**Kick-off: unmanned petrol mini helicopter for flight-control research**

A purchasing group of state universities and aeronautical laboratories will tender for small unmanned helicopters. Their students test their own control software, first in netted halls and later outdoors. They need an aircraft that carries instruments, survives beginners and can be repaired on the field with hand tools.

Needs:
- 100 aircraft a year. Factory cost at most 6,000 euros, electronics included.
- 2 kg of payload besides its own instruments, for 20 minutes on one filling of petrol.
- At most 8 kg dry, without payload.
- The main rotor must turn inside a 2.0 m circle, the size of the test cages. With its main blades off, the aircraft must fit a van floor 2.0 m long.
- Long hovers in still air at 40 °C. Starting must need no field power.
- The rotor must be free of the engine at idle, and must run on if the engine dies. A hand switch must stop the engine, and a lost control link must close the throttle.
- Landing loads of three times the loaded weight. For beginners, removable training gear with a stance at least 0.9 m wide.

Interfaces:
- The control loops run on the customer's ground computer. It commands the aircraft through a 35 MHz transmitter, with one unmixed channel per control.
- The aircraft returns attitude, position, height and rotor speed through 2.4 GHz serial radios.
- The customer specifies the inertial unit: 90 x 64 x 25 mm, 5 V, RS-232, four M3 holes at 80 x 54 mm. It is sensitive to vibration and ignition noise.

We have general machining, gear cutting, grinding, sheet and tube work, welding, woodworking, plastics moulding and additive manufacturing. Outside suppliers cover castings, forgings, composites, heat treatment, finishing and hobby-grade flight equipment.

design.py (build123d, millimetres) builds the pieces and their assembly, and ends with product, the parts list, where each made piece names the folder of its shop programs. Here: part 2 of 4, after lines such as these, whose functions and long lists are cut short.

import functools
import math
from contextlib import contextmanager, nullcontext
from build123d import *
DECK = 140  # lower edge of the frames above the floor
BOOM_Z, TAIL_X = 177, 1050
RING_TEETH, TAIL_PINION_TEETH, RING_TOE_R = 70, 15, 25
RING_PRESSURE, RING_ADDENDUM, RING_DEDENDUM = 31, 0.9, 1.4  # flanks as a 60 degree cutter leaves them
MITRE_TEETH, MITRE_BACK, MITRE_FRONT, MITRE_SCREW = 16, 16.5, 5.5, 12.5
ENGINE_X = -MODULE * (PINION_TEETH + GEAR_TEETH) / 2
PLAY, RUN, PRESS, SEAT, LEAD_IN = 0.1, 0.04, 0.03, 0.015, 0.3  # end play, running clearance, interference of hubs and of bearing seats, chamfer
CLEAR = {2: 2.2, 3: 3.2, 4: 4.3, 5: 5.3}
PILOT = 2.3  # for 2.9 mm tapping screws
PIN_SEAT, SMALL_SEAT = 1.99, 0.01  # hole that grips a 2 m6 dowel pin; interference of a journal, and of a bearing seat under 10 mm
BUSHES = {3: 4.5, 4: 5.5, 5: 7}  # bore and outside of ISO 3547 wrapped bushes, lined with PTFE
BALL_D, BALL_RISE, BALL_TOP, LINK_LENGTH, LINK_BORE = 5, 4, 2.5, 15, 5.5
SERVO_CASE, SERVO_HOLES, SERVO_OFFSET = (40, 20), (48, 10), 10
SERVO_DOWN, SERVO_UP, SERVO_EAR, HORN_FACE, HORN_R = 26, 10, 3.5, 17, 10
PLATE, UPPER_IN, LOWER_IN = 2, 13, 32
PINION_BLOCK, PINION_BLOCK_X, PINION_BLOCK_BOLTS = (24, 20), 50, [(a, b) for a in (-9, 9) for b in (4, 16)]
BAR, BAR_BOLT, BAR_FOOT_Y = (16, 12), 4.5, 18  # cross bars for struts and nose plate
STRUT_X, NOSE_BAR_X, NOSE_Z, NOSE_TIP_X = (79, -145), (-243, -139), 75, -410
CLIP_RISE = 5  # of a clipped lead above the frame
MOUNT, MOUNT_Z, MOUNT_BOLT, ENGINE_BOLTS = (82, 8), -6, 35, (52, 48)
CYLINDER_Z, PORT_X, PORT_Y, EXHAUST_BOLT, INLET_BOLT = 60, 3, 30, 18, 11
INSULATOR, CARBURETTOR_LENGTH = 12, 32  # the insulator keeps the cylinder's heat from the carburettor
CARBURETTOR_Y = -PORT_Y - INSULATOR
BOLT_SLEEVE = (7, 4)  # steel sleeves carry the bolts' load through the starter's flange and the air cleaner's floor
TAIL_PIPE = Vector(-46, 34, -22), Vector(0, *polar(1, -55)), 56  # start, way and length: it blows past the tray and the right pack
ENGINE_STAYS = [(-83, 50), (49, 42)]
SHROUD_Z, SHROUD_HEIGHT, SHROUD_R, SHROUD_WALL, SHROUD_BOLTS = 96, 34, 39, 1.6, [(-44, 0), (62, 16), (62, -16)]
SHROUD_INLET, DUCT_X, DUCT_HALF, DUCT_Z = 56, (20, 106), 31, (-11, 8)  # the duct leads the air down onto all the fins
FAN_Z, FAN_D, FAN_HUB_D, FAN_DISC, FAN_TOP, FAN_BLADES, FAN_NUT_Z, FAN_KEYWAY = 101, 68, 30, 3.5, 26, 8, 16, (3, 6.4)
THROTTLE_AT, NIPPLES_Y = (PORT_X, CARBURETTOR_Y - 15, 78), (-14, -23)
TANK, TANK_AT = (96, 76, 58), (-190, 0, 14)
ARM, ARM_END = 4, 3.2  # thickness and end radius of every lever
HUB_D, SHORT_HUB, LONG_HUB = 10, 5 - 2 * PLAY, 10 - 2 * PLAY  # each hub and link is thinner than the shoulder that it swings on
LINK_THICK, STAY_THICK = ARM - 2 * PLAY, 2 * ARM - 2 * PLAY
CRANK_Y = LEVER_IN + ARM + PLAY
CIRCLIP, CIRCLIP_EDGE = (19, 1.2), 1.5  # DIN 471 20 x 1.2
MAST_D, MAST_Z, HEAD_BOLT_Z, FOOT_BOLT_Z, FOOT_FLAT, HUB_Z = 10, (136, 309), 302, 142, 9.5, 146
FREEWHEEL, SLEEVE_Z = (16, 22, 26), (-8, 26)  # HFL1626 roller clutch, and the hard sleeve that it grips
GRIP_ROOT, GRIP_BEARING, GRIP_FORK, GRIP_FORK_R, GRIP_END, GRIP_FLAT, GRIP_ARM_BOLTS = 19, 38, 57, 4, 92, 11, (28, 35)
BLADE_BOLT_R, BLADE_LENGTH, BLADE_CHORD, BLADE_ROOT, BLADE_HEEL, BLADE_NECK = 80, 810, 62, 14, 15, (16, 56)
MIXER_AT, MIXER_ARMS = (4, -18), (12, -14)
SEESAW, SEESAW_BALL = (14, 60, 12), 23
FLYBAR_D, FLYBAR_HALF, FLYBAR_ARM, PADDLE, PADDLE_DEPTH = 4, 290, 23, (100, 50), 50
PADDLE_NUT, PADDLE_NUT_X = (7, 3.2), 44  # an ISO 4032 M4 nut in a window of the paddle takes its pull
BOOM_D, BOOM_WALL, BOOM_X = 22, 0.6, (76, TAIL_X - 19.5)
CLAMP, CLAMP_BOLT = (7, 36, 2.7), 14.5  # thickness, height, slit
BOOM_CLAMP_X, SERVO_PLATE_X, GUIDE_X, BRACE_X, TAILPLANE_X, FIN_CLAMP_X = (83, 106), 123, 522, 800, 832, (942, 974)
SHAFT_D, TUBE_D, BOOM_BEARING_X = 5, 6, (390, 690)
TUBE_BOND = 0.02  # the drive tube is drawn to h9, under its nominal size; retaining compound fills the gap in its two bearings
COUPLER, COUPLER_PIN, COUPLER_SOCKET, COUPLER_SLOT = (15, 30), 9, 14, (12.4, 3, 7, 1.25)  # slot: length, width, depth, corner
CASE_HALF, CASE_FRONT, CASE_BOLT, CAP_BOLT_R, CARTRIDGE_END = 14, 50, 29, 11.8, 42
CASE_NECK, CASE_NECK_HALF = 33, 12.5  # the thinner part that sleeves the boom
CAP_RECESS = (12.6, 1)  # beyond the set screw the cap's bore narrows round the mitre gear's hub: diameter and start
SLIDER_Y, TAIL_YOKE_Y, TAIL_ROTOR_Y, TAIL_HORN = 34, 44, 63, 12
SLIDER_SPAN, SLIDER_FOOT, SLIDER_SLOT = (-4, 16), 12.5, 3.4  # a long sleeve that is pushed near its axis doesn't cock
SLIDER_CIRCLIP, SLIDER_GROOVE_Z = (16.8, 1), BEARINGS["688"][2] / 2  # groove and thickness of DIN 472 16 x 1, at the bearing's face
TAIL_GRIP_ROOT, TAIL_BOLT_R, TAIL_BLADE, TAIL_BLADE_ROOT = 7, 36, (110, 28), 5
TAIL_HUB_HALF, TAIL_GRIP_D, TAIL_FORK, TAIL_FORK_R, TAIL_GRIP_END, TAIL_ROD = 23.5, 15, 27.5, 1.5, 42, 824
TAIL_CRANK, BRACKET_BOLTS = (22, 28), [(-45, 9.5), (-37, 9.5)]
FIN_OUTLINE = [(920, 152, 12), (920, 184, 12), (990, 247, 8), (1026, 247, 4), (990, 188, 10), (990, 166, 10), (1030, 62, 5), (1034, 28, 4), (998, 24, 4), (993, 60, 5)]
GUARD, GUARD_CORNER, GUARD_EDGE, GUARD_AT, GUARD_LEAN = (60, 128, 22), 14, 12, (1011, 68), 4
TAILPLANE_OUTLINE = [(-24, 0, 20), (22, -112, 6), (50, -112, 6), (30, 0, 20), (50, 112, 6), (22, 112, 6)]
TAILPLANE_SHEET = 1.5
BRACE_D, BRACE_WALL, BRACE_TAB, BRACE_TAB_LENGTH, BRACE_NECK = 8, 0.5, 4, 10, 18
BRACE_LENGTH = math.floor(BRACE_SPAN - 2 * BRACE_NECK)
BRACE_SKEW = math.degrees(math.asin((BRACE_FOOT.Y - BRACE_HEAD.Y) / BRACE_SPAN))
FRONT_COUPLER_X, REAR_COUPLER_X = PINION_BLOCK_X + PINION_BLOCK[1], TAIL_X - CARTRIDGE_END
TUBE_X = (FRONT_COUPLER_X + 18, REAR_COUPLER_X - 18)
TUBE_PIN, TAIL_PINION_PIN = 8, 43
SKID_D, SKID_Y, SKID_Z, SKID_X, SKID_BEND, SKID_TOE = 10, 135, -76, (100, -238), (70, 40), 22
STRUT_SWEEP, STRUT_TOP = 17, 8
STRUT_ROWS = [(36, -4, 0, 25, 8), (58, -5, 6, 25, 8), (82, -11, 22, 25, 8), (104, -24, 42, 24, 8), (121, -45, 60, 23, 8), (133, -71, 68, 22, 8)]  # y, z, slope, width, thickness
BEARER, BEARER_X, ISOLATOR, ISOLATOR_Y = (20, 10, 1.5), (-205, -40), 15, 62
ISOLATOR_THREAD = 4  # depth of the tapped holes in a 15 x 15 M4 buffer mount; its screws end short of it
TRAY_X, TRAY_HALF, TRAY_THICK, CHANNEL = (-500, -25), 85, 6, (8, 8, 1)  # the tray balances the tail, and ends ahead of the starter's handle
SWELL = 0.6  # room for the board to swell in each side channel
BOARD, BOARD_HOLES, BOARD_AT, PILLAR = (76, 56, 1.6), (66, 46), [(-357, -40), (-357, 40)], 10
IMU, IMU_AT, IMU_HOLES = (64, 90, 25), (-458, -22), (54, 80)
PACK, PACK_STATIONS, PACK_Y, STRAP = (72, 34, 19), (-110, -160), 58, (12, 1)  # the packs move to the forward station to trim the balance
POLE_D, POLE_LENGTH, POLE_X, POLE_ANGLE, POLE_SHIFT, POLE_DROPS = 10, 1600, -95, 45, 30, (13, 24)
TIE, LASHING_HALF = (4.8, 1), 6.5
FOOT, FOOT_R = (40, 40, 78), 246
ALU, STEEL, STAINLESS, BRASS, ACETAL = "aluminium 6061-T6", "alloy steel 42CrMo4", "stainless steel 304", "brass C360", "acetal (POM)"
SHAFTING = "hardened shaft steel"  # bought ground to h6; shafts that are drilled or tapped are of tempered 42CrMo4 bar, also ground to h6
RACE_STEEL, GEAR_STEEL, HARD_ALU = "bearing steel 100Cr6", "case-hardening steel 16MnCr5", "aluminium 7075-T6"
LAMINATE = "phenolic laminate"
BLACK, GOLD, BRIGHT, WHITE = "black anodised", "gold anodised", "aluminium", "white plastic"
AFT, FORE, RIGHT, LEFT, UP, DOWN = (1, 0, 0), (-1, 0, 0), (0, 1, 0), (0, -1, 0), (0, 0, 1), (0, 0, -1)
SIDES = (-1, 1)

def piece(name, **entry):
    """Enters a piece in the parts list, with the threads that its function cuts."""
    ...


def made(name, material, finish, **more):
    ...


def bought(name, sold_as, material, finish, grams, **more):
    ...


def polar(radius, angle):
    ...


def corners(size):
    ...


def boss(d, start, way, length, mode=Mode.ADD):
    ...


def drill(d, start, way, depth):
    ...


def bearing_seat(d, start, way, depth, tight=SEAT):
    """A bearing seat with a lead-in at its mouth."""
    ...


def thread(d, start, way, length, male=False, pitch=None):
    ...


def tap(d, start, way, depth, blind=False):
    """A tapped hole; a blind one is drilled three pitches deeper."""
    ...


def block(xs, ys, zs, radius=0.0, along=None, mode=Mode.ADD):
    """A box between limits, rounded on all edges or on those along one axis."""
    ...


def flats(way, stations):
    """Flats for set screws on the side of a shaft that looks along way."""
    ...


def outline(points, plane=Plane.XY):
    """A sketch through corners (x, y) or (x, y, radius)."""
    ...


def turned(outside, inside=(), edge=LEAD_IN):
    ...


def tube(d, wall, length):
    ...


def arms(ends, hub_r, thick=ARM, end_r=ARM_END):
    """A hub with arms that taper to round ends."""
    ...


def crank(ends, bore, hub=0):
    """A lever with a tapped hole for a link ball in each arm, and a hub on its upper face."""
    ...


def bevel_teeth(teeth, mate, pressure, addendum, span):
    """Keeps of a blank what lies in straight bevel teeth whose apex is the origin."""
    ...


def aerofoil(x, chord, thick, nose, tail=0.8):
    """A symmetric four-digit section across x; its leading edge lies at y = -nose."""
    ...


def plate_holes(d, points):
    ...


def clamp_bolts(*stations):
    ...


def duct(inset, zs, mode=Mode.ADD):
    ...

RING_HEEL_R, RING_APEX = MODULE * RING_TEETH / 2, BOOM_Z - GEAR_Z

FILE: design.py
GRIP_STEPS = ([(20, GRIP_ROOT, 21), (24.5, 25, GRIP_END - 8), (21, GRIP_END - 1, GRIP_END)],
              [(16 - SEAT, GRIP_ROOT, GRIP_ROOT + 5), (14, GRIP_ROOT + 5, GRIP_BEARING), (16 - SEAT, GRIP_BEARING, GRIP_BEARING + 5),
               (16.2, GRIP_BEARING + 5.5, GRIP_END)])  # seats of two 688 bearings; the bore beyond clears them and the thrust bearing


@made("Blade grip", HARD_ALU, BLACK)
def make_blade_grip():
    gap = (BLADE_ROOT + PLAY) / 2
    with BuildPart() as part:
        turned(*GRIP_STEPS)
        block((-GRIP_FLAT, GRIP_FLAT), (-GRIP_FLAT, GRIP_FLAT), (GRIP_ROOT, GRIP_END), mode=Mode.INTERSECT)
        block((-13, 13), (-gap, gap), (GRIP_FORK, GRIP_END + 6), GRIP_FORK_R, Axis.X, Mode.SUBTRACT)
        drill(5.1, (0, -13, BLADE_BOLT_R), RIGHT, 26)
        for z in GRIP_ARM_BOLTS:
            tap(3, (-GRIP_FLAT, 0, z), AFT, 5)
    return part.part


@made("Grip arm", ALU, BLACK)
def make_grip_arm():
    x, y = MIXER_AT
    with BuildPart() as part:
        extrude(outline([(39, -GRIP_FLAT), (22, -GRIP_FLAT, 2), (18, y + 5, 4), (x - 4.5, y + 5, 1), (x - 4.5, y, 1), (x + 5, y), (x + 6, y + 0.6),
                         (19, y + 0.6, 2), (23.5, -GRIP_FLAT - ARM, 3.5), (39, -GRIP_FLAT - ARM, 1)]), 4, both=True)
        for bolt in GRIP_ARM_BOLTS:
            drill(CLEAR[3], (bolt, -GRIP_FLAT, 0), LEFT, ARM)
        tap(3, (x, y, 0), RIGHT, 5)
    return part.part


@made("Mixing arm", ALU, BRIGHT)
def make_mixing_arm():
    with BuildPart() as part:
        crank([(x, 0) for x in MIXER_ARMS], BUSHES[4], LONG_HUB - ARM)
    return part.part


@made("Seesaw", ALU, BLACK)
def make_seesaw():
    x, y, z = (size / 2 for size in SEESAW)
    with BuildPart() as part:
        block((-x, x), (-y, y), (-z, z), 1.5, Axis.Z)
        drill(6.2, (0, -y, 0), RIGHT, 5)
        drill(6.2, (0, y, 0), LEFT, 5)
        drill(5, (0, -y, 0), RIGHT, 2 * y)
        for side in SIDES:
            bearing_seat(9, (0, side * y, 0), (0, -side, 0), 4, SMALL_SEAT)  # seat of a 684 bearing
            tap(3, (side * x, 0, 0), (-side, 0, 0), 5.2)
            tap(2, (side * x, side * SEESAW_BALL, 0), (-side, 0, 0), 5)
            block((side * -4.5, side * -15), (side * 14.5, side * 25.8), (-z, z), 3.2, Axis.Z, Mode.SUBTRACT)  # clears the blade rod at full pitch
    return part.part


@made("Flybar", STAINLESS, "stainless steel")
def make_flybar():
    with BuildPart() as part:
        boss(FLYBAR_D, (0, 0, -FLYBAR_HALF), UP, 2 * FLYBAR_HALF)
        for side in SIDES:
            thread(FLYBAR_D, (0, 0, side * FLYBAR_HALF), (0, 0, -side), PADDLE_DEPTH + 7, male=True)
    return part.part


@made("Flybar arm", ALU, BRIGHT)
def make_flybar_arm():
    reach = SEESAW[1] / 2 + 1 - BALL_RISE
    with BuildPart() as part:
        extrude(outline([(6, 0, 1), (-14, 0, 5), (2.5 - FLYBAR_ARM, 9, 8), (2.5 - FLYBAR_ARM, reach), (-2.5 - FLYBAR_ARM, reach),
                         (-2.5 - FLYBAR_ARM, 7, 12), (-15, -7, 9), (6, -7, 1)]), 3.5, both=True)
        drill(FLYBAR_D + 0.03, (0, 0, 0), LEFT, 7)
        tap(3, (6, -3.5, 0), FORE, 4.8)
        tap(2, (-FLYBAR_ARM, reach, 0), LEFT, 5, blind=True)
    return part.part


@made("Paddle", "PA12", WHITE)
def make_paddle():
    with BuildPart() as part:
        extrude(aerofoil(0, PADDLE[1], 9, 13, 1), PADDLE[0], dir=AFT)
        block((-10, PADDLE[0]), (-14, PADDLE[1] - 12), (-6, 6), 8, Axis.Z, Mode.INTERSECT)
        drill(4.3, (0, 0, 0), AFT, PADDLE[0])
        half = PADDLE_NUT[0] / 2 + PLAY
        block((PADDLE_NUT_X, PADDLE_NUT_X + PADDLE_NUT[1] + 2 * PLAY), (-half, half), (-6, 6), mode=Mode.SUBTRACT)
    return part.part


def blade(length, chord, thick, root, heel, neck, bolt):
    """A flat root round its bolt that blends into the aerofoil; the leading edge lies toward -y."""
    half = 0.24 * chord
    with BuildPart() as part:
        extrude(outline([(-heel, -half, heel * 0.7), (neck[0], -half), (neck[0], half), (-heel, half, heel * 0.7)]), root / 2, both=True)
        section = aerofoil(neck[1], chord, thick, 0.28 * chord)
        loft([outline([(-half, -root / 2), (half, -root / 2), (half, root / 2), (-half, root / 2)], Plane.YZ.offset(neck[0])), section], ruled=True)
        extrude(section, length - neck[1], dir=AFT)
        Hole(bolt / 2)
    return part.part


@bought("Main blade", "carbon composite main rotor blade 810 mm, 14 mm root bushed for M5, for 1700 rpm, one of a balanced pair",
        "carbon fibre epoxy", "black plastic", 240)
def make_main_blade():
    return blade(BLADE_LENGTH, BLADE_CHORD, 8.5, BLADE_ROOT, BLADE_HEEL, BLADE_NECK, 5.1)


# ======== Tail drive and boom

def tail_pinion_blank():
    with BuildPart() as part:
        boss(18, (0, 0, RING_TOE_R), UP, RING_HEEL_R - RING_TOE_R)
        bevel_teeth(TAIL_PINION_TEETH, RING_TEETH, RING_PRESSURE, RING_ADDENDUM, (RING_TOE_R - 1, RING_HEEL_R + 1))
        with BuildSketch(Plane.XY.offset(RING_HEEL_R)):
            Circle(5.5)
        extrude(amount=PINION_BLOCK_X - RING_HEEL_R - 0.5, taper=1)
        boss(6.8, (0, 0, PINION_BLOCK_X), DOWN, 0.5)
    return part.part


@made("Tail pinion", ACETAL, WHITE)
def make_tail_pinion():
    with BuildPart() as part:
        add(tail_pinion_blank())
        drill(SHAFT_D, (0, 0, 0), UP, PINION_BLOCK_X)
        drill(2, (-6, 0, TAIL_PINION_PIN), AFT, 12)
    return part.part


@made("Pinion shaft", STEEL, "steel")
def make_pinion_shaft():
    with BuildPart() as part:
        turned([(SHAFT_D, RING_TOE_R, FRONT_COUPLER_X + 15)])
        for z in (TAIL_PINION_PIN, FRONT_COUPLER_X + COUPLER_PIN):
            drill(PIN_SEAT, (-3, 0, z), AFT, 6)
    return part.part


COUPLER_STEPS = ([(6.8, 0, 1.5), (COUPLER[0], 1.5, COUPLER[1])],
                 [(SHAFT_D, 0, COUPLER[1] - COUPLER_SOCKET), (TUBE_D + PLAY, COUPLER[1] - COUPLER_SOCKET, COUPLER[1])])


@made("Tail coupler", "PA6-GF30", "#2b2d2e plastic")
def make_tail_coupler():
    with BuildPart() as part:
        turned(*COUPLER_STEPS)
        with BuildSketch(Plane.XY.offset(COUPLER[1])):  # two drive slots
            RectangleRounded(*COUPLER_SLOT[:2], COUPLER_SLOT[3])
        extrude(amount=-COUPLER_SLOT[2], mode=Mode.SUBTRACT)
        drill(2, (-COUPLER[0] / 2, 0, COUPLER_PIN), AFT, COUPLER[0])
    return part.part


@made("Drive tube", HARD_ALU, BRIGHT)
def make_drive_tube():
    length = TUBE_X[1] - TUBE_X[0]
    with BuildPart() as part:
        add(tube(TUBE_D - TUBE_BOND, 0.7 - TUBE_BOND / 2, length))
        for z in (TUBE_PIN, length - TUBE_PIN):
            drill(PIN_SEAT, (-4, 0, z), AFT, 8)
    return part.part


@made("Bearing carrier", "rubber NBR", "black rubber")
def make_bearing_carrier():
    return tube(21.2, 4.3, 9)  # squeezed by a tenth between the boom and a 686 bearing, so that the drive tube can be pulled out


@made("Boom", ALU, BLACK)
def make_boom():
    with BuildPart() as part:
        add(tube(BOOM_D, BOOM_WALL, BOOM_X[1] - BOOM_X[0]))
        drill(CLEAR[3], (-12, 0, TAIL_X - CASE_BOLT - BOOM_X[0]), AFT, 24)
    return part.part


@made("Boom clamp", ACETAL, "black plastic")
def make_boom_clamp():
    thick, height, slit = (size / 2 for size in CLAMP)
    with BuildPart() as part:  # the bolt across the slit draws it onto the boom
        block((-height, height), (-UPPER_IN, UPPER_IN), (-thick, thick), 0.8, Axis.Z)
        Hole(BOOM_D / 2)
        block((0, height), (-slit, slit), (-thick, thick), mode=Mode.SUBTRACT)
        for side in SIDES:
            drill(CLEAR[3], (side * CLAMP_BOLT, -UPPER_IN, 0), RIGHT, 2 * UPPER_IN)
    return part.part


@made("Brace", ALU, BLACK)
def make_brace():
    return tube(BRACE_D, BRACE_WALL, BRACE_LENGTH)


BRACE_END_STEPS = [(BRACE_D, -4, BRACE_NECK), (BRACE_D - 2 * BRACE_WALL - PLAY, BRACE_NECK, BRACE_NECK + 14)]


@made("Brace end", ALU, BRIGHT)
def make_brace_end():
    with BuildPart() as part:
        turned(BRACE_END_STEPS)
        with Locations(Rot(0, BRACE_SKEW, 0)):  # the tab lies flat on the frame while the brace runs inward
            with Locations(*[(side * (BRACE_TAB / 2 + 3), 0, BRACE_TAB_LENGTH - 10) for side in SIDES]):
                Box(6, 10, 20, mode=Mode.SUBTRACT)
            Cylinder(CLEAR[3] / 2, 10, rotation=(0, 90, 0), mode=Mode.SUBTRACT)
    return part.part


@made("Rod guide", "PA12", WHITE)
def make_rod_guide():
    with BuildPart() as part:
        arms([(6, -37)], BOOM_D / 2 + 4, 9, 8)
        Hole((BOOM_D + 0.2) / 2)
        plate_holes(8, [(6, -35.5)])
    return part.part


@made("Tail rod", ALU, BLACK)
def make_tail_rod():
    return tube(4, 0.95, TAIL_ROD)


@made("Fin", LAMINATE, "black plastic")
def make_fin():
    with BuildPart() as part:
        extrude(outline([(x - TAIL_X, z - BOOM_Z, r) for x, z, r in FIN_OUTLINE]), PLATE)
        plate_holes(CLEAR[3], [(x - TAIL_X, z - BOOM_Z) for x, z in clamp_bolts(*FIN_CLAMP_X)])
    return part.part


@made("Fin guard", "foam", "white foam")
def make_fin_guard():
    with BuildPart() as part:  # one of two halves
        block((-GUARD[0] / 2, GUARD[0] / 2), (-GUARD[1], 0), (0, GUARD[2]), GUARD_CORNER, Axis.Z)
        fillet(part.edges().group_by(Axis.Z)[-1], GUARD_EDGE)
        block((-26, 26), (-48, 10), (0, PLATE / 2), 6, Axis.Z, Mode.SUBTRACT)
    return part.part


@made("Tailplane", LAMINATE, "black plastic")
def make_tailplane():
    with BuildPart() as part:
        extrude(outline(TAILPLANE_OUTLINE), TAILPLANE_SHEET)
        plate_holes(CLEAR[3], [(0, side * CLAMP_BOLT) for side in SIDES])
    return part.part


# ======== Tail gearbox and rotor

@made("Tail case", ALU, BLACK)
def make_tail_case():
    step, half = CASE_NECK - CASE_FRONT, CASE_NECK_HALF
    with BuildPart() as part:
        extrude(outline([(step, -CASE_HALF), (CASE_HALF, -CASE_HALF, 12), (CASE_HALF, CASE_HALF, 12), (step, CASE_HALF)], Plane.XZ), CASE_HALF, both=True)
        extrude(outline([(-half, -CASE_HALF, 10), (half, -CASE_HALF), (half, half, 10), (-half, half, 10)], Plane.YZ.offset(step)), CASE_NECK, dir=FORE)
        drill(BOOM_D + PLAY, (-CASE_FRONT, 0, 0), AFT, CASE_FRONT - MITRE_BACK)
        drill(18, (-CASE_FRONT, 0, 0), AFT, CASE_FRONT - 3)
        drill(18.5, (0, -CASE_HALF, 0), RIGHT, 2 * CASE_HALF)
        drill(CLEAR[3], (-CASE_BOLT, -CASE_HALF, 0), RIGHT, 2 * CASE_HALF)
        for side in SIDES:
            for k in range(4):
                x, z = polar(CAP_BOLT_R, 45 + 90 * k)
                tap(2, (x, side * CASE_HALF, z), (0, -side, 0), 4.5, blind=True)
        for x, y in BRACKET_BOLTS:
            tap(3, (x, y, -CASE_HALF), UP, 4.8, blind=True)
    return part.part


@made("Tail case cap", ALU, BLACK)
def make_tail_case_cap():
    seat, (hub_room, step) = MITRE_BACK - CASE_HALF, CAP_RECESS
    with BuildPart() as part:
        turned([(18.5 - RUN, -2, 0), (28, 0, 2.5), (15, 2.5, seat + 6.5)],
               [(14, -2, step), (hub_room, step, seat), (11 - SEAT, seat, seat + 5), (9, seat + 5, seat + 6.5)])  # 685 bearing
        with PolarLocations(CAP_BOLT_R, 4, 45):
            Hole(CLEAR[2] / 2)
    return part.part


@made("Input cartridge", ALU, BRIGHT)
def make_input_cartridge():
    a, b, flange = MITRE_BACK, CARTRIDGE_END, TAIL_X - BOOM_X[1]
    with BuildPart() as part:  # plugs the boom and carries two 685 bearings
        turned([(BOOM_D, a, flange), (BOOM_D - 2 * BOOM_WALL - PLAY, flange, b)], [(11 - SEAT, a, a + 5), (8, a + 5, b - 5), (11 - SEAT, b - 5, b)])
        for side in SIDES:
            tap(3, (side * (BOOM_D / 2 - BOOM_WALL), 0, CASE_BOLT), (-side, 0, 0), 6.8)
    return part.part


@made("Input shaft", STEEL, "steel")
def make_input_shaft():
    with BuildPart() as part:
        turned([(SHAFT_D, MITRE_FRONT, CARTRIDGE_END + 15)])
        drill(PIN_SEAT, (-3, 0, CARTRIDGE_END + COUPLER_PIN), AFT, 6)
        flats(AFT, [MITRE_SCREW])
    return part.part


@made("Tail shaft", SHAFTING, "steel")
def make_tail_shaft():
    with BuildPart() as part:
        turned([(SHAFT_D, -MITRE_BACK - 6, TAIL_ROTOR_Y + 6)])
        flats(RIGHT, [-MITRE_SCREW, TAIL_ROTOR_Y])
    return part.part


@made("Tail shaft spacer", BRASS, "brass")
def make_tail_shaft_spacer():
    return tube(6.8, 0.85, MITRE_BACK + MITRE_FRONT - PLAY)  # leaves end play between the two bearings


@made("Crank bracket", ALU, BLACK)
def make_crank_bracket():
    x = -TAIL_CRANK[0]
    with BuildPart() as part:
        extrude(outline([(-49, 5, 3), (-33, 5, 3), (-33, 14, 6), (x + 8, SLIDER_Y, 4), (x - 1, SLIDER_Y + 8, 4), (-49, 14, 6)]), ARM)
        plate_holes(CLEAR[3], BRACKET_BOLTS)
        tap(3, (x, SLIDER_Y, ARM), DOWN, ARM)
    return part.part


@made("Tail crank", ALU, BLACK)
def make_tail_crank():
    fork, top = (TAIL_CRANK[0] + 0.3, 0), SHORT_HUB + ARM + CASE_HALF - SLIDER_FOOT - 2 * PLAY
    with BuildPart() as part:
        arms([fork, (0, -TAIL_CRANK[1])], 4.5, SHORT_HUB, 4)
        boss(HUB_D, fork, UP, top)  # lifts the slot to the pitch ring
        Hole(BUSHES[4] / 2)
        tap(2, (0, -TAIL_CRANK[1], SHORT_HUB), DOWN, SHORT_HUB)
        for width, depth in ((3.05, top), (5.6, top - SLIDER_SLOT)):  # slot for the pin, and room for its head
            with BuildSketch():
                with Locations(fork):
                    SlotCenterToCenter(1, width)
            extrude(amount=depth, mode=Mode.SUBTRACT)
    return part.part


@made("Pitch sleeve", BRASS, "brass")
def make_pitch_sleeve():
    (low, high), seat = SLIDER_SPAN, TAIL_YOKE_Y - SLIDER_Y + 3
    with BuildPart() as part:  # slides oiled on the tail shaft
        turned([(10, low, -2.5), (8, -2.5, seat), (7, seat + 0.5, high)], [(SHAFT_D + 0.03, low, high)])
    return part.part


@made("Pitch ring", ALU, BLACK)
def make_pitch_ring():
    groove = SLIDER_CIRCLIP[1] + PLAY
    low, mouth = -3.5, SLIDER_GROOVE_Z + groove + CIRCLIP_EDGE
    with BuildPart() as part:
        boss(20, (0, 0, low), UP, mouth - low)
        block((-3.5, 3.5), (-SLIDER_FOOT, 0), (low, mouth))
        bearing_seat(16, (0, 0, mouth), DOWN, mouth + SLIDER_GROOVE_Z)  # a 688 bearing between a lip and a circlip
        drill(SLIDER_CIRCLIP[0], (0, 0, SLIDER_GROOVE_Z), UP, groove)
        Hole(7)
        tap(2, (0, -SLIDER_FOOT, 0), RIGHT, 4.7)
    return part.part


@made("Tail yoke", ALU, BLACK)
def make_tail_yoke():
    half = TAIL_GRIP_ROOT - ARM
    with BuildPart() as part:
        boss(12, (0, 0, -3), UP, 6)
        boss(10.4, (0, 0, 3), UP, TAIL_YOKE_Y - SLIDER_Y - 5.5)
        block((-half, half), (-TAIL_HORN - 3, TAIL_HORN + 3), (-3, 3), 1, Axis.Z)
        Hole((8 - PRESS) / 2)
        for side in SIDES:
            tap(2, (side * half, -side * TAIL_HORN, 0), (-side, 0, 0), 2 * half)
    return part.part


@made("Tail link", ACETAL, "black plastic")
def make_tail_link():
    length = TAIL_ROTOR_Y - TAIL_YOKE_Y
    with BuildPart() as part:
        with BuildSketch():
            SlotCenterPoint((length / 2, 0), (0, 0), 6.4)
        extrude(amount=LINK_THICK)
        plate_holes(3, [(0, 0), (length, 0)])
    return part.part


@made("Tail hub", STEEL, "steel")
def make_tail_hub():
    root = TAIL_GRIP_ROOT - 2 * PLAY  # end play: each screw tightens on the hub and leaves its grip's bearings free
    with BuildPart() as part:
        turned([(SHAFT_D, -TAIL_HUB_HALF, -root), (6.8, -root, -5.5), (12, -5.5, 5.5), (6.8, 5.5, root), (SHAFT_D, root, TAIL_HUB_HALF)])
        drill(SHAFT_D + 0.02, (0, -6, 0), RIGHT, 12)
        tap(3, (6, 0, 0), FORE, 4.2)
        for side in SIDES:
            tap(3, (0, 0, side * TAIL_HUB_HALF), (0, 0, -side), 6.5, blind=True)
    return part.part


TAIL_GRIP_BORES = [(9, 12, 14), (11 - SEAT, 14, 19), (11.2, 19, TAIL_GRIP_END)]  # two 685 bearings and a thrust bearing


@made("Tail grip", HARD_ALU, BRIGHT)
def make_tail_grip():
    gap = (TAIL_BLADE_ROOT + PLAY) / 2
    with BuildPart() as horn:
        arms([(TAIL_HORN, 0)], TAIL_GRIP_D / 2)
    with BuildPart() as part:
        boss(TAIL_GRIP_D, (0, 0, TAIL_GRIP_ROOT), UP, TAIL_GRIP_END - TAIL_GRIP_ROOT)
        with Locations((0, 0, TAIL_GRIP_ROOT)):
            add(horn.part)
        bearing_seat(11, (0, 0, TAIL_GRIP_ROOT), UP, 5)
        for d, low, high in TAIL_GRIP_BORES:
            drill(d, (0, 0, low), UP, high - low)
        block((-8, 8), (-gap, gap), (TAIL_FORK, TAIL_GRIP_END + 4), TAIL_FORK_R, Axis.X, Mode.SUBTRACT)
        drill(3.1, (0, -8, TAIL_BOLT_R), RIGHT, 16)
        tap(2, (TAIL_HORN, 0, TAIL_GRIP_ROOT), UP, ARM)
    return part.part


@bought("Tail blade", "carbon composite tail rotor blade 110 mm, 5 mm root bushed for M3, one of a balanced pair", "carbon fibre epoxy", "black plastic", 7)
def make_tail_blade():
    return blade(*TAIL_BLADE, 4, TAIL_BLADE_ROOT, 6, (8, 24), 3.1)


# ======== Landing gear, tray and training poles

@made("Strut", "PA12", "#ff4a26 plastic")
def make_strut():
    foot = Vector(-STRUT_SWEEP, SKID_Y, SKID_Z)
    with BuildPart() as part:
        for y, z, slope, width, thick in STRUT_ROWS:
            sweep = STRUT_SWEEP * (z + STRUT_TOP / 2) / (SKID_Z + STRUT_TOP)
            with BuildSketch(Plane((-sweep, y, z), AFT, (0, *polar(1, -slope)))):
                RectangleRounded(width, thick, 3)
        loft()
        block((-STRUT_ROWS[0][3] / 2, STRUT_ROWS[0][3] / 2), (0, STRUT_ROWS[0][0]), (-STRUT_TOP, 0), 3, Axis.Y)
        boss(18, foot - (11.5, 0, 0), AFT, 23)
        boss(8, foot, LEFT, 12)
        drill(SKID_D + 0.2, foot - (14, 0, 0), AFT, 28)
        drill(PILOT, foot, LEFT, 12)
        drill(3.4, (0, BAR_FOOT_Y, 0), DOWN, STRUT_TOP)
        mirror(about=Plane.XZ)
    return part.part


def skid_path():
    with BuildLine(mode=Mode.PRIVATE) as path:
        run = Line((SKID_X[0], 0), (SKID_X[1], 0))
        radius, angle = SKID_BEND
        toe = Vector(SKID_X[1], radius) + polar(radius, -90 - angle)
        RadiusArc(run @ 1, toe, radius)
        Line(toe, toe + polar(SKID_TOE, 180 - angle))
    return Plane.XZ * Wire(path.line.edges())


@made("Skid", ALU, BRIGHT)
def make_skid():
    path = skid_path()
    with BuildPart() as part:
        with BuildSketch(Plane.YZ.offset(SKID_X[0])):
            Circle(SKID_D / 2)
            Circle(SKID_D / 2 - 1, mode=Mode.SUBTRACT)
        sweep(path=path)
        for x in BEARER_X:
            drill(CLEAR[3], (x, 0, -6), UP, 12)
        for x in STRUT_X:
            drill(PILOT, (x - STRUT_SWEEP, -6, 0), RIGHT, 12)
    return part.part


@made("Tray bearer", ALU, BLACK)
def make_tray_bearer():
    width, height, wall = BEARER
    with BuildPart() as part:
        block((-width / 2, width / 2), (-SKID_Y - 8, SKID_Y + 8), (0, wall))
        block((-width / 2, wall - width / 2), (-SKID_Y - 8, SKID_Y + 8), (0, height))
        plate_holes(CLEAR[3], [(0, side * SKID_Y) for side in SIDES])
        plate_holes(CLEAR[4], [(0, side * ISOLATOR_Y) for side in SIDES])
    return part.part


ISOLATORS = [(x, side * ISOLATOR_Y) for x in BEARER_X for side in SIDES]
BOARD_BOLTS = [(x + a, y + b) for x, y in BOARD_AT for a, b in corners(BOARD_HOLES)]
IMU_BOLTS = [(IMU_AT[0] + a, IMU_AT[1] + b) for a, b in corners(IMU_HOLES)]
TRAY_PORTS = [(-408, 0), (-307, 0), (-232, 0)]  # leads pass to the regulators and the sonar


@made("Tray", "cedar", "#dcc394 paint")
def make_tray():
    with BuildPart() as part:
        block(TRAY_X, (SWELL - TRAY_HALF, TRAY_HALF - SWELL), (0, TRAY_THICK))
        plate_holes(CLEAR[4], ISOLATORS)
        plate_holes(CLEAR[3], BOARD_BOLTS + IMU_BOLTS)
        plate_holes(18, TRAY_PORTS)
        with BuildSketch():  # slots for the packs' straps
            with Locations(*[(x, a + b) for x in PACK_STATIONS for a, b in corners((2 * PACK_Y, PACK[1] + 3.4))]):
                SlotCenterToCenter(STRAP[0] + 1, 3.4)
        extrude(amount=TRAY_THICK, mode=Mode.SUBTRACT)
    return part.part


def channel(length):
    width, height, wall = CHANNEL
    with BuildPart() as part:
        block((-width / 2, width / 2), (0, height), (-length / 2, length / 2))
        block((wall - width / 2, width / 2 - wall), (wall, height), (-length / 2, length / 2), mode=Mode.SUBTRACT)
    return part.part


@made("Side channel", ALU, BRIGHT)
def make_side_channel():
    return channel(TRAY_X[1] - TRAY_X[0] + 2 * CHANNEL[2])


@made("End channel", ALU, BRIGHT)
def make_end_channel():
    return channel(2 * (TRAY_HALF - CHANNEL[1]) + 1)


@made("Sensor board", "FR4", "green")
def make_sensor_board():
    with BuildPart() as part:
        Box(*BOARD, align=(Align.CENTER, Align.CENTER, Align.MIN))
        plate_holes(CLEAR[3], corners(BOARD_HOLES))
    return part.part


@made("Receiver cradle", "foam", "#d8c878 foam")
def make_receiver_cradle():
    with BuildPart() as part:
        block((-58, 58), (-38, 38), (0, 28), 4, Axis.Z)
        for side in SIDES:
            block((side * 5, side * 49), (-30, 30), (12, 28), 5.5, Axis.Z, Mode.SUBTRACT)
    return part.part


@made("Black pole", HARD_ALU, BLACK)
def make_black_pole():
    return tube(POLE_D, 1, POLE_LENGTH)


@made("White pole", HARD_ALU, "white paint")
def make_white_pole():
    return tube(POLE_D, 1, POLE_LENGTH)


def saddle(angle, drop):
    """A grooved pad between a skid and the pole that is lashed slantwise under it."""
    way, bed = Vector(*polar(1, angle)), POLE_D / 4
    with BuildPart() as part:
        boss(20, (0, 0, -bed), DOWN, drop - 2 * bed)
        drill(SKID_D, (-20, 0, 0), AFT, 40)
        drill(POLE_D, Vector(0, 0, -drop) - way * 20, way, 40)
        with Locations(*[Rot(0, 0, angle / 2) * Pos(0, side * (LASHING_HALF + 5), 0) for side in SIDES]):  # notches for the tie
            Box(TIE[0] + 0.4, 10, 2 * drop, mode=Mode.SUBTRACT)
    return part.part


def make_lashing(drop):
    width, thick = TIE
    with BuildPart() as part:
        with BuildSketch(Plane.YZ):
            with Locations((0, -drop / 2)):
                for grow, mode in ((thick, Mode.ADD), (0, Mode.SUBTRACT)):
                    RectangleRounded(2 * (LASHING_HALF + grow), drop + POLE_D + 2 * grow, POLE_D / 2 + grow, mode=mode)
        extrude(amount=width / 2, both=True)
        block((-3.5, 3.5), (-3.5, 3.5), (SKID_D / 2 + 0.5, SKID_D / 2 + 5), 1)
    return part.part


@made("Short saddle", "PA12", "black plastic")
def make_short_saddle():
    return saddle(POLE_ANGLE, POLE_DROPS[0])


@made("Long saddle", "PA12", "black plastic")
def make_long_saddle():
    return saddle(-POLE_ANGLE, POLE_DROPS[1])


def foam_foot(drop):
    with BuildPart() as part:
        Box(*FOOT, align=(Align.CENTER, Align.CENTER, Align.MIN))
        drill(POLE_D + PLAY, (-FOOT[0] / 2, 0, DECK + SKID_Z - drop), AFT, FOOT[0])
    return part.part


@made("Black pole foot", "foam", "white foam")
def make_black_pole_foot():
    return foam_foot(POLE_DROPS[0])


@made("White pole foot", "foam", "white foam")
def make_white_pole_foot():
    return foam_foot(POLE_DROPS[1])


# ======== Bought: engine and fuel

ENGINE = "two-stroke petrol engine 25.4 cc, 1.77 kW, 1.57 N m, with magneto"
CARBURETTOR = "diaphragm carburettor with throttle lever"
STARTER = "recoil starter with handle and steel bolt sleeves"
AIR_CLEANER = "air cleaner box with foam element and steel bolt sleeves for a 25 cc engine"
FUEL_TANK = "model fuel tank 400 ml with stopper, pick-up hose and weighted felt filter"


@bought("Engine", ENGINE, "aluminium", "aluminium", 940)
def make_engine():
    base, port = MOUNT_Z + MOUNT[1], PORT_X - ENGINE_X
    with BuildPart() as baffle:  # carries the shroud's duct on round the fins
        for inset, mode in ((0, Mode.ADD), (SHROUD_WALL, Mode.SUBTRACT)):
            duct(inset, (SHROUD_Z + DUCT_Z[0], SHROUD_Z), mode)
    with BuildPart() as part:
        block((-33, 33), (-30, 30), (base, base + 9), 6, Axis.Z)
        turned([(47.9, MOUNT_Z + 1, base), (60, base, 30), (40, 33, 38), (56, 42, 80), (36, 86, SHROUD_Z - 3), (2 * SHROUD_R, SHROUD_Z - 3, SHROUD_Z)], edge=0)
        block((-31, 31), (-30, 30), (CYLINDER_Z - 4, CYLINDER_Z + 4), 12, Axis.Z)  # joint of the crankcase halves
        block((20, 34), (-25, 25), (CYLINDER_Z - 25, CYLINDER_Z + 25), 5, Axis.X)
        boss(42, (30, 0, CYLINDER_Z), AFT, 74)
        for x in range(38, 104, 7):  # cooling fins
            block((x, x + 2), (-29, 29), (CYLINDER_Z - 30, CYLINDER_Z + 30), 8, Axis.X)
        add(baffle.part)
        block((port - 10, port + 10), (0, PORT_Y), (CYLINDER_Z - 24, CYLINDER_Z + 24))
        block((port - 15, port + 15), (-PORT_Y, 0), (CYLINDER_Z - 12, CYLINDER_Z + 12))
        boss(14, (104, 0, CYLINDER_Z), AFT, 8)  # spark plug
        boss(9, (112, 0, CYLINDER_Z), AFT, 14)
        block((-49, -30), (-5, 5), (SHROUD_Z - 8, SHROUD_Z), 3, Axis.Z)
        for x, y in SHROUD_BOLTS[1:]:
            boss(9, (x, y, SHROUD_Z), DOWN, 28)
        for x, z in ENGINE_STAYS:
            boss(12, (x - ENGINE_X, -LOWER_IN, z), RIGHT, 2 * LOWER_IN)
            for side in SIDES:
                tap(4, (x - ENGINE_X, side * LOWER_IN, z), (0, -side, 0), 10)
        drill(12.1, (0, 0, MOUNT_Z), UP, 110)
        drill(54, (0, 0, 12), UP, 15)  # room of the flywheel
        drill(12, (port, -PORT_Y, CYLINDER_Z), RIGHT, 2 * PORT_Y)  # inlet and exhaust ports
        for x, y in SHROUD_BOLTS:
            tap(3, (x, y, SHROUD_Z), DOWN, 7.5)
        for x, y in corners(ENGINE_BOLTS):
            tap(4, (x, y, base), UP, 9)
        for side in SIDES:
            tap(5, (port, PORT_Y, CYLINDER_Z + side * EXHAUST_BOLT), LEFT, 11)
            tap(4, (port + side * INLET_BOLT, -PORT_Y, CYLINDER_Z), RIGHT, 10)
    return part.part


@bought("Crankshaft", ENGINE, "steel", "steel", 380)
def make_crankshaft():
    seat = FAN_Z + FAN_NUT_Z - 1
    with BuildPart() as part:
        turned([(12, MOUNT_Z + 1, 12.1), (52, 12.1, 26.9), (12, 26.9, SHROUD_Z + 0.2), (16, SHROUD_Z + 0.2, FAN_Z), (9.98, FAN_Z, seat), (6, seat, seat + 10)])
        block((3, 6.2), (-1.49, 1.49), (FAN_Z + 2, FAN_Z + 12))
        thread(6, (0, 0, seat + 10), DOWN, 10, male=True)
    return part.part


@bought("Plug cap", ENGINE, "silicone", "#a8262c rubber", 15)
def make_plug_cap():
    with BuildPart() as part:
        boss(15, (0, 0, 0), AFT, 14)
        block((8, 23), (-7.9, 7.9), (-20, 12), 6)
        drill(9, (0, 0, 0), AFT, 12)
    return part.part


@bought("Ignition coil", ENGINE, "epoxy", "red plastic", 60)
def make_ignition_coil():
    with BuildPart() as part:
        block((0, 30), (-14, 14), (0, 20), 3, Axis.X)
    return part.part


@bought("Starter", STARTER, "pa6", "black plastic", 95)
def make_starter():
    with BuildPart() as part:
        boss(63, (0, 0, 0), DOWN, 27)
        fillet(part.edges().sort_by(Axis.Z)[0], 5)
        block((-32, 32), (-30, 30), (-4, 0), 6, Axis.Z)
        boss(11, (0, -14, -18), AFT, 40)
        plate_holes(BOLT_SLEEVE[0], corners(ENGINE_BOLTS))
    return part.part


def bolt_sleeve():
    d, length = BOLT_SLEEVE
    return tube(d, (d - CLEAR[4]) / 2, length)


@bought("Starter sleeve", STARTER, "steel", "steel", 0.8)
def make_starter_sleeve():
    return bolt_sleeve()


@bought("Starter handle", STARTER, "pa6", "black plastic", 10)
def make_starter_handle():
    with BuildPart() as part:
        boss(10, (0, 0, 0), AFT, 10)
        block((7, 20), (-24, 24), (-7, 7), 5)
    return part.part


@bought("Silencer", "box silencer for a 25 cc two-stroke engine", "steel", "#2c2c30 paint", 160)
def make_silencer():
    with BuildPart() as part:
        extrude(outline([(32, -42, 10), (32, 39, 10), (-70, 39, 10), (-70, -30, 10), (-36, -30, 12), (-22, -42, 12)], Plane.XZ.offset(-10)), -40)
        fillet(part.edges().group_by(Axis.Y)[0] + part.edges().group_by(Axis.Y)[-1], 6)
        block((-10, 10), (0, 11), (-24, 24), 6, Axis.Y)
        boss(14, *TAIL_PIPE)
        drill(12, *TAIL_PIPE)
        block((-62, -12), (12, 48), (-26, 32), mode=Mode.SUBTRACT)
        block((-14, 6), (0, 30), (-6, 6), mode=Mode.SUBTRACT)
        block((-14, -6), (0, 12), (-6, 6))
        for side in SIDES:
            drill(CLEAR[5], (0, 0, side * EXHAUST_BOLT), RIGHT, 50)
            drill(15, (0, 46, side * EXHAUST_BOLT), RIGHT, 4)
    return part.part

@bought("Inlet insulator", "carburettor insulator block 12 mm with two gaskets for a 25 cc engine", "phenolic", "black plastic", 11)
def make_inlet_insulator():
    with BuildPart() as part:
        block((-15, 15), (-INSULATOR, 0), (-12, 12), 4, Axis.Y)
        drill(12, (0, 0, 0), LEFT, INSULATOR)
        for side in SIDES:
            drill(CLEAR[4], (side * INLET_BOLT, 0, 0), LEFT, INSULATOR)
    return part.part


@bought("Carburettor", CARBURETTOR, "aluminium", "aluminium", 72)
def make_carburettor():
    with BuildPart() as part:
        block((-15, 15), (-CARBURETTOR_LENGTH, 0), (-12, 12), 4, Axis.Y)
        block((-14, 14), (-30, -7), (-17, 17), 3, Axis.Z)
        for y in NIPPLES_Y:
            boss(4, (-14, y, -14.5), FORE, 7)  # hose nipples
            boss(4, (14, y, 14), AFT, 7)  # mixture screws
        drill(12, (0, 0, 0), LEFT, CARBURETTOR_LENGTH)
        drill(5.1, (0, THROTTLE_AT[1] - CARBURETTOR_Y, 17), DOWN, 28)
        drill(8, (0, THROTTLE_AT[1] - CARBURETTOR_Y, 12), DOWN, 2.2)
        for side in SIDES:
            drill(CLEAR[4], (side * INLET_BOLT, 0, 0), LEFT, CARBURETTOR_LENGTH)
    return part.part


@bought("Throttle lever", CARBURETTOR, "brass", "brass", 6)
def make_throttle_lever():
    with BuildPart() as part:
        arms([(HORN_R, 0)], 4.5, 7)
        boss(5, (0, 0, 0), DOWN, 28)
        boss(7.8, (0, 0, -6.1), DOWN, 2)
        tap(2, (HORN_R, 0, 7), DOWN, 7)
    return part.part


@bought("Air cleaner", AIR_CLEANER, "pp", "black plastic", 32)
def make_air_cleaner():
    with BuildPart() as part:
        block((-27, 37), (-30, 0), (-34, 24), 9)
        block((-28, 38), (-12, -9.5), (-35, 25), 10, Axis.Y)  # rim of the lid
        drill(12, (0, 0, 0), LEFT, 20)
        drill(10, (0, -18, 0), DOWN, 36)
        for side in SIDES:
            drill(BOLT_SLEEVE[0], (side * INLET_BOLT, 0, 0), LEFT, 30)
            drill(8, (side * INLET_BOLT, -BOLT_SLEEVE[1], 0), LEFT, 30)
    return part.part


@bought("Air cleaner sleeve", AIR_CLEANER, "steel", "steel", 0.8)
def make_air_cleaner_sleeve():
    return bolt_sleeve()


@bought("Tank", FUEL_TANK, "HDPE", "#b9b58a plastic", 62)
def make_tank():
    x, y, z = TANK[0] / 2, TANK[1] / 2, TANK[2]
    with BuildPart() as part:
        block((-x, x), (-y, y), (0, z), 13)
        boss(26, (-x + 1, 0, z / 2), FORE, 6)
        block((1.5 - x, x - 1.5), (1.5 - y, y - 1.5), (1.5, z - 1.5), 11.5, mode=Mode.SUBTRACT)
        drill(20, (-x + 2, 0, z / 2), FORE, 8)
    return part.part


@bought("Tank stopper", FUEL_TANK, "rubber NBR", "black rubber", 12)
def make_tank_stopper():
    with BuildPart() as part:
        turned([(20, -7, 0), (27, 0, 3)])
        for k in range(3):  # feed, return and vent
            boss(4, (*polar(6, 120 * k + 90), -9), UP, 20)
            drill(2.4, (*polar(6, 120 * k + 90), -9), UP, 20)
    return part.part


@bought("Fuel filter", FUEL_TANK, "felt", "white", 14)
def make_fuel_filter():
    with BuildPart() as part:
        turned([(16, 0, 16), (12, 16, 22), (4, 22, 30)], edge=0.8)
    return part.part


@bought("Tank tie", "cable tie 4.8 x 300", "pa6", "black plastic", 1.5, flexible=True)
def make_tank_tie():
    half, top = TANK[1] / 2, TANK[2] + PLATE
    with BuildPart() as part:
        for grow, mode in ((1, Mode.ADD), (0, Mode.SUBTRACT)):
            edge = [(31.2 + grow / 2, -grow, 0.2 + grow), (half + grow, 10 - grow / 3, 8 + grow), (half + grow, top + grow, 13 + grow)]
            extrude(outline(edge + [(-y, z, r) for y, z, r in edge[::-1]], Plane.YZ), 2.4, both=True, mode=mode)
        block((-3.5, 3.5), (half + 0.5, half + 5), (28, 35), 1)
    return part.part


# ======== Bought: servos, links and electronics

SERVO = "coreless hobby servo standard 48 g, 0.4 N m, 0.21 s at 5 V, 1 A, with metal horn"
TAIL_SERVO = "digital tail servo, 760 us, 0.33 N m, 0.06 s at 5 V, 1.5 A, with metal horn"
BALL_LINK = "ball link M2 with captive 5 mm ball"
SWASH_BALL = "spherical plain bearing GE10, 10 x 19 x 9"
MOUNTING = "rubber buffer mount 15 x 15 M4, two tapped holes"


def servo_case():
    (length, width), middle = SERVO_CASE, -SERVO_OFFSET
    xs, ys = (middle - length / 2, middle + length / 2), (-width / 2, width / 2)
    with BuildPart() as part:
        for zs in ((-SERVO_DOWN, -19.2), (-18.8, -3.2), (-2.8, SERVO_UP)):  # floor, middle and lid
            block(xs, ys, zs, 1.6, Axis.Z)
        block((xs[0] + 0.4, xs[1] - 0.4), (ys[0] + 0.4, ys[1] - 0.4), (-20, 0), 1.2, Axis.Z)
        block((middle - 27.5, middle + 27.5), (-9, 9), (0, 2.5), 1.5, Axis.Z)
        boss(13, (0, 0, SERVO_UP), UP, 1.6)
        boss(10, (-8, 0, SERVO_UP), UP, 1)
        drill(6, (0, 0, 4), UP, 8)
        drill(9, (0, 0, 4), UP, 2.2)
        block((xs[0] + 3, -15), (-7, 7), (SERVO_UP - 0.3, SERVO_UP), 1, Axis.Z, Mode.SUBTRACT)  # label recess
        for x, y in corners((length - 5, width - 5)):  # case screws
            drill(3.8, (middle + x, y, -SERVO_DOWN), UP, 1.5)
            boss(3, (middle + x, y, 0.3 - SERVO_DOWN), UP, 1.2)
        for x, y in corners(SERVO_HOLES):
            boss(6.4, (middle + x, y, 0), UP, SERVO_EAR)  # grommet and eyelet
            drill(CLEAR[3], (middle + x, y, 0), UP, SERVO_EAR)
    return part.part


def servo_horn(reaches):
    with BuildPart() as plate:
        arms([(x, 0) for x in reaches], 5)
    with BuildPart() as part:
        with Locations((0, 0, HORN_FACE - ARM)):
            add(plate.part)
        turned([(8.8, 4.1, 6.1), (5.9, 6.1, HORN_FACE), (5.4, HORN_FACE, HORN_FACE + 1.2)])
        for x in reaches:
            tap(2, (x, 0, HORN_FACE), DOWN, ARM)
    return part.part


@bought("Servo", SERVO, "pa6, glass-filled", "black plastic", 46)
def make_servo():
    return servo_case()


@bought("Servo horn", SERVO, "aluminium", BLACK, 3)
def make_servo_horn():
    return servo_horn([HORN_R, -HORN_R])


@bought("Long servo horn", SERVO, "aluminium", BLACK, 5)
def make_long_servo_horn():
    return servo_horn([CRANK_Y, -CRANK_Y])


@bought("Tail servo", TAIL_SERVO, "pa6, glass-filled", "black plastic", 54)
def make_tail_servo():
    return servo_case()


@bought("Tail servo horn", TAIL_SERVO, "aluminium", BLACK, 3)
def make_tail_servo_horn():
    return servo_horn([HORN_R])


@bought("Link ball", BALL_LINK, "steel", "steel", 0.4)
def make_link_ball():
    with BuildPart() as part:
        Sphere(BALL_D / 2)
        turned([(4, -BALL_RISE, -3.2), (3, -2.6, BALL_TOP)], edge=0)
        Hole(2.1 / 2)
    return part.part


@bought("Ball link", BALL_LINK, "pa6", "black plastic", 0.4)
def make_ball_link():
    with BuildPart() as part:
        Cylinder(3.8, 2.4)
        block((0, 6), (-1.8, 1.8), (-1.2, 1.2))
        boss(4.4, (5, 0, 0), AFT, LINK_LENGTH - 5)
        Sphere(BALL_D / 2 + 0.03, mode=Mode.SUBTRACT)
        tap(2, (LINK_LENGTH, 0, 0), FORE, LINK_LENGTH - LINK_BORE)
    return part.part


@bought("Swash ball", SWASH_BALL, "steel", "chrome", 7)
def make_swash_ball():
    with BuildPart() as part:
        Sphere(8)
        Box(20, 20, 9, mode=Mode.INTERSECT)
        Hole(MAST_D / 2)
    return part.part


@bought("Swash ball race", SWASH_BALL, "steel", "steel", 5)
def make_swash_ball_race():
    with BuildPart() as part:
        Cylinder(9.5, 6)
        Sphere(8.03, mode=Mode.SUBTRACT)
    return part.part


@bought("Mitre gear", "stock steel mitre gear, module 1, 16 teeth, 5 mm bore", "steel", "steel", 8)
def make_mitre_gear():
    with BuildPart() as part:
        revolve(outline([(0, MITRE_FRONT), (5.5, MITRE_FRONT), (6, 5), (8.7, 7.3), (7, 9), (0, 9)], Plane.XZ), Axis.Z)
        bevel_teeth(MITRE_TEETH, MITRE_TEETH, 20, 0.9, (4.5, 9.5))
        turned([(12, 9, MITRE_BACK - 0.5), (6.8, MITRE_BACK - 0.5, MITRE_BACK)], edge=0)
        drill(SHAFT_D + 0.02, (0, 0, 0), UP, MITRE_BACK)
        tap(3, (6, 0, MITRE_SCREW), FORE, 4.2)
    return part.part


@bought("Freewheel", "drawn cup roller clutch with bearings HFL1626, 16 x 22 x 26, 20.5 N m", "steel", "steel", 22)
def make_freewheel():
    bore, outside, length = FREEWHEEL
    return tube(outside, (outside - bore) / 2, length)


@bought("Isolator", MOUNTING, "rubber NR", "black rubber", 7)
def make_isolator():
    with BuildPart() as part:
        turned([(ISOLATOR, 0, ISOLATOR)])
        tap(4, (0, 0, 0), UP, ISOLATOR_THREAD)
        tap(4, (0, 0, ISOLATOR), DOWN, ISOLATOR_THREAD)
    return part.part


def end_cap(d, length):
    with BuildPart() as part:
        boss(d, (0, 0, 4 - length), UP, length)
        fillet(part.edges().sort_by(Axis.Z)[-1], 3.5)
        drill(9.7, (0, 0, 0), DOWN, length)
    return part.part


@bought("Skid cap", "push-on end cap for 10 mm tube, red", "rubber", "red rubber", 1.5)
def make_skid_cap():
    return end_cap(13, 14)


@bought("Pole pad", "rubber ferrule for 10 mm tube", "rubber", "black rubber", 7)
def make_pole_pad():
    return end_cap(19, 30)


def case(size, radius=2):
    block((-size[0] / 2, size[0] / 2), (-size[1] / 2, size[1] / 2), (0, size[2]), radius, Axis.Z)


@bought("Inertial unit", "inertial measurement unit, 9 axes, RS-232, 5 V 0.1 A", "abs", "#e4ecf2 plastic", 75)
def make_inertial_unit():
    with BuildPart() as part:
        case((IMU[0], 68, IMU[2]), 5)
        fillet(part.edges().group_by(Axis.Z)[-1], 3)
        case((*IMU[:2], 3), 4)
        boss(10, (IMU[0] / 2, -14, 14), AFT, 6)  # keyed socket
        plate_holes(CLEAR[3], corners(IMU_HOLES))
    return part.part


@bought("Sonar", "ultrasonic range finder 43 x 20, I2C, 0.03 to 6 m, 5 V 0.02 A", "FR4", "aluminium", 12)
def make_sonar():
    with BuildPart() as part:
        case((20, 43, 5), 1)
        for side in SIDES:
            boss(16, (0, side * 12, 5), UP, 12)
            drill(13, (0, side * 12, 15), UP, 2)
    return part.part


@bought("Radio", "2.4 GHz serial radio module 33 x 24 on its adapter, 5 V 0.25 A", "FR4", "#24468c plastic", 14)
def make_radio():
    with BuildPart() as part:
        case((38, 28, 5))
        extrude(outline([(-16, -12), (10, -12), (17, -5), (17, 5), (10, 12), (-16, 12)], Plane.XY.offset(5)), 5)
        boss(2, (11, 4, 10), UP, 20)  # whip aerial
    return part.part


@bought("Satellite receiver", "GPS receiver with patch aerial, 5 V 0.1 A", "abs", "black plastic", 45)
def make_satellite_receiver():
    with BuildPart() as part:
        case((40, 40, 13), 6)
        fillet(part.edges().group_by(Axis.Z)[-1], 4)
    return part.part


@bought("Battery", "lithium-polymer pack 11.1 V 1000 mAh 20 C with protection board, thermistor and keyed plug", "lithium polymer", "#4a3a78 plastic", 90)
def make_battery():
    with BuildPart() as part:
        block((-PACK[0] / 2, PACK[0] / 2), (-PACK[1] / 2, PACK[1] / 2), (0, PACK[2]), 3, Axis.X)
    return part.part


@bought("Pack strap", "hook-and-loop strap 12 x 150", "pa6", "black plastic", 2, flexible=True)
def make_pack_strap():
    with BuildPart() as part:  # opens by hand, so that the pack comes off for charging
        for grow, mode in ((STRAP[1], Mode.ADD), (0, Mode.SUBTRACT)):
            y, low, high = PACK[1] / 2 + grow, -TRAY_THICK - grow, PACK[2] + grow
            extrude(outline([(y, low), (y, high, 3 + grow), (-y, high, 3 + grow), (-y, low)], Plane.YZ), STRAP[0] / 2, both=True, mode=mode)
    return part.part


@bought("Regulator", "switching regulator 8 A, 5 or 6 V, with on-off switch and fuse", "aluminium", "#9c2430 paint", 36)
def make_regulator():
    with BuildPart() as part:
        case((44, 30, 7))
        with Locations(*[(0, y, 8.5) for y in range(-12, 13, 6)]):
            Box(38, 2, 3)
    return part.part


@bought("Receiver", "ten-channel 35 MHz receiver with failsafe, 5 V", "abs", "#c9ccd0 plastic", 42)
def make_receiver():
    with BuildPart() as part:
        case((38, 56, 20))
        block((8, 17), (-24, 24), (20, 24))  # row of keyed plugs
    return part.part


@bought("Gyro controller", "heading-hold gyro controller, 5 V 0.08 A", "abs", "#c9ccd0 plastic", 34)
def make_gyro_controller():
    with BuildPart() as part:
        case((34, 56, 19))
        block((-11, 1), (-18, 18), (18.5, 19), mode=Mode.SUBTRACT)  # display
        block((7, 15), (-14, 14), (19, 24))
    return part.part


@bought("Gyro", "yaw rate gyro sensor, 5 V", "abs", "black plastic", 30)
def make_gyro():
    with BuildPart() as part:
        case((30, 30, 19), 3)
        chamfer(part.edges().group_by(Axis.Z)[-1], 1.5)
    return part.part


@bought("Speed probe", "Hall effect speed probe, 5 V", "epoxy", WHITE, 3)
def make_speed_probe():
    with BuildPart() as part:
        case((8, 16, 4.5), 1)
    return part.part


@bought("Ignition switch", "engine stop switch, single pole, 3 A, with M6 x 0.75 bush", "brass", "nickel plated", 4)
def make_ignition_switch():
    with BuildPart() as part:
        block((-6.5, 6.5), (-4, 4), (-10, 0))
        for side in SIDES:
            block((side * 2, side * 2.8), (-1, 1), (-14, -10))  # terminals
        turned([(6, 0, 8), (3, 8, 18)])
        thread(6, (0, 0, 8), DOWN, 7.5, male=True, pitch=0.75)
    return part.part


@piece("Switch nut", bought="ISO4035 M6x0.75")
def make_switch_nut():
    with BuildPart() as part:
        extrude(hexagon(10, 0), 3)
        Hole(3)
    return part.part


def clip(d):
    with BuildPart() as part:
        case((10, 8, 1), 1)
        block((-2.5, 2.5), (-1.5, 1.5), (0, CLIP_RISE))
        boss(d + 2.2, (-2.5, 0, CLIP_RISE), AFT, 5)
        drill(d + 0.4, (-2.5, 0, CLIP_RISE), AFT, 5)
        block((-2.5, 2.5), (-d / 4, d / 4), (CLIP_RISE, CLIP_RISE + d), mode=Mode.SUBTRACT)
    return part.part


@bought("Lead clip", "self-adhesive clip for leads to 3 mm", "pa6", "black plastic", 0.3)
def make_lead_clip():
    return clip(3)


@bought("Hose clip", "self-adhesive clip for 5 mm hose", "pa6", "black plastic", 0.3)
def make_hose_clip():
    return clip(5)


# ======== Standard parts

CAP_HEADS = {2: (3.8, 2, 1.5), 3: (5.5, 3, 2.5), 4: (7, 4, 3), 5: (8.5, 5, 4)}  # diameter, height, key
BUTTON_HEADS = {3: (5.7, 1.65, 2), 4: (7.6, 2.2, 2.5)}
SHOULDERS = {3: (2, 5, 2, 2), 4: (3, 7, 2, 2)}  # thread, head diameter, head height, key
LOCK_NUTS = {3: (5.5, 2.4, 4), 5: (8, 4.7, 6.2)}  # across flats, hexagon's height, whole height
WASHERS = {3: (3.2, 7, 0.5), 4: (4.3, 9, 0.8), 5: (5.3, 10, 1), 6: (6.4, 12, 1.6)}
SHOULDER_THREAD = 3.8


def hexagon(across, z):
    with BuildSketch(Plane.XY.offset(z), mode=Mode.PRIVATE) as sketch:
        RegularPolygon(across / 2, 6, major_radius=False)
    return sketch.sketch


def make_cap_screw(d, length):
    head, height, key = CAP_HEADS[d]
    with BuildPart() as part:
        turned([(d, -length, 0), (head, 0, height)], edge=0.1 * d)
        extrude(hexagon(key, height), -0.55 * height, mode=Mode.SUBTRACT)
    return part.part


def make_button_screw(d, length):
    head, height, key = BUTTON_HEADS[d]
    with BuildPart() as part:
        revolve(outline([(0, -length), (d / 2, -length), (d / 2, 0), (head / 2, 0), (0.44 * head, 0.6 * height), (0.26 * head, height), (0, height)], Plane.XZ), Axis.Z)
        extrude(hexagon(key, height), -0.65 * height, mode=Mode.SUBTRACT)
    return part.part


def make_tapping_screw(d, length):
    with BuildPart() as part:
        turned([(d, -length, 0), (5.6, 0, 2.2)], edge=0.7)
        for turn in (0, 90):
            with Locations(Location((0, 0, 2.2), turn)):
                Box(3, 0.7, 2.4, mode=Mode.SUBTRACT)
    return part.part


def make_set_screw(d, length):
    with BuildPart() as part:
        turned([(d, -length, 0)])
        extrude(hexagon(d / 2, 0), -1.5, mode=Mode.SUBTRACT)
    return part.part


def make_shoulder_screw(d, length):
    """The shoulder stands on z = 0."""
    size, head, height, key = SHOULDERS[d]
    with BuildPart() as part:
        turned([(size, -SHOULDER_THREAD, 0), (d - RUN, 0, length), (head, length, length + height)], edge=0.2)
        extrude(hexagon(key, length + height), -0.6 * height, mode=Mode.SUBTRACT)
    return part.part


def make_lock_nut(d):
    across, body, height = LOCK_NUTS[d]
    with BuildPart() as part:
        extrude(hexagon(across, 0), body)
        boss(0.9 * across, (0, 0, 0), UP, height)
        Hole(d / 2)
    return part.part


@piece("Crank nut", bought="ISO4032 M6")
def make_crank_nut():
    with BuildPart() as part:
        extrude(hexagon(10, 0), 5.2)
        Hole(3)
    return part.part


@piece("Paddle nut", bought="ISO4032 M4")
def make_paddle_nut():
    with BuildPart() as part:
        extrude(hexagon(PADDLE_NUT[0], 0), PADDLE_NUT[1])
        Hole(2)
    return part.part


@bought("Swash circlip", "shaft circlip DIN 471 20 x 1.2, groove 19 x 1.3", "spring steel", "blackened steel", 1.3, flexible=True)
def make_swash_circlip():
    radius, thick = CIRCLIP[0] / 2, CIRCLIP[1]
    with BuildPart() as part:
        with BuildSketch():
            with Locations((0, 0.5)):
                Circle(radius + 2.1)
            with Locations(*[polar(radius + 2.1, side * 19 - 90) for side in SIDES]):  # lugs
                Circle(1.9)
                Circle(1, mode=Mode.SUBTRACT)
            Circle(radius, mode=Mode.SUBTRACT)
            Rectangle(3.6, 2 * radius, align=(Align.CENTER, Align.MAX), mode=Mode.SUBTRACT)
        extrude(amount=thick)
    return part.part


@bought("Slider circlip", "inverted bore circlip JV 16 x 1, for the DIN 472 groove 16.8 x 1.1", "spring steel", "blackened steel", 0.5, flexible=True)
def make_slider_circlip():
    radius, thick = SLIDER_CIRCLIP[0] / 2, SLIDER_CIRCLIP[1]
    with BuildPart() as part:
        with BuildSketch():
            Circle(radius)
            with Locations((0, -0.4)):
                Circle(radius - 1.7, mode=Mode.SUBTRACT)
            with Locations(*[polar(radius - 1.1, side * 24 - 90) for side in SIDES]):  # low lugs that clear the sleeve's flange
                Circle(1)
                Circle(0.6, mode=Mode.SUBTRACT)
            Rectangle(4.2, 2 * radius, align=(Align.CENTER, Align.MAX), mode=Mode.SUBTRACT)
        extrude(amount=thick)
    return part.part


def make_bush(d, length):
    return tube(BUSHES[d], (BUSHES[d] - d) / 2, length)


@bought("Board pillar", "brass board pillar M3 x 10, tapped through", "brass", "brass", 1.7)
def make_board_pillar():
    with BuildPart() as part:
        extrude(hexagon(5.5, 0), PILLAR)
        tap(3, (0, 0, 0), UP, PILLAR)
    return part.part


@bought("Thrust shim", "shim washer 12 x 15.8 x 0.5", "steel", "steel", 0.3)
def make_thrust_shim():
    return tube(15.8, 1.9, 0.5)


@bought("Tail grip shim", "shim washer 5.1 x 6.9 x 2", "steel", "steel", 0.3)
def make_tail_grip_shim():
    return tube(6.9, 0.9, 2)
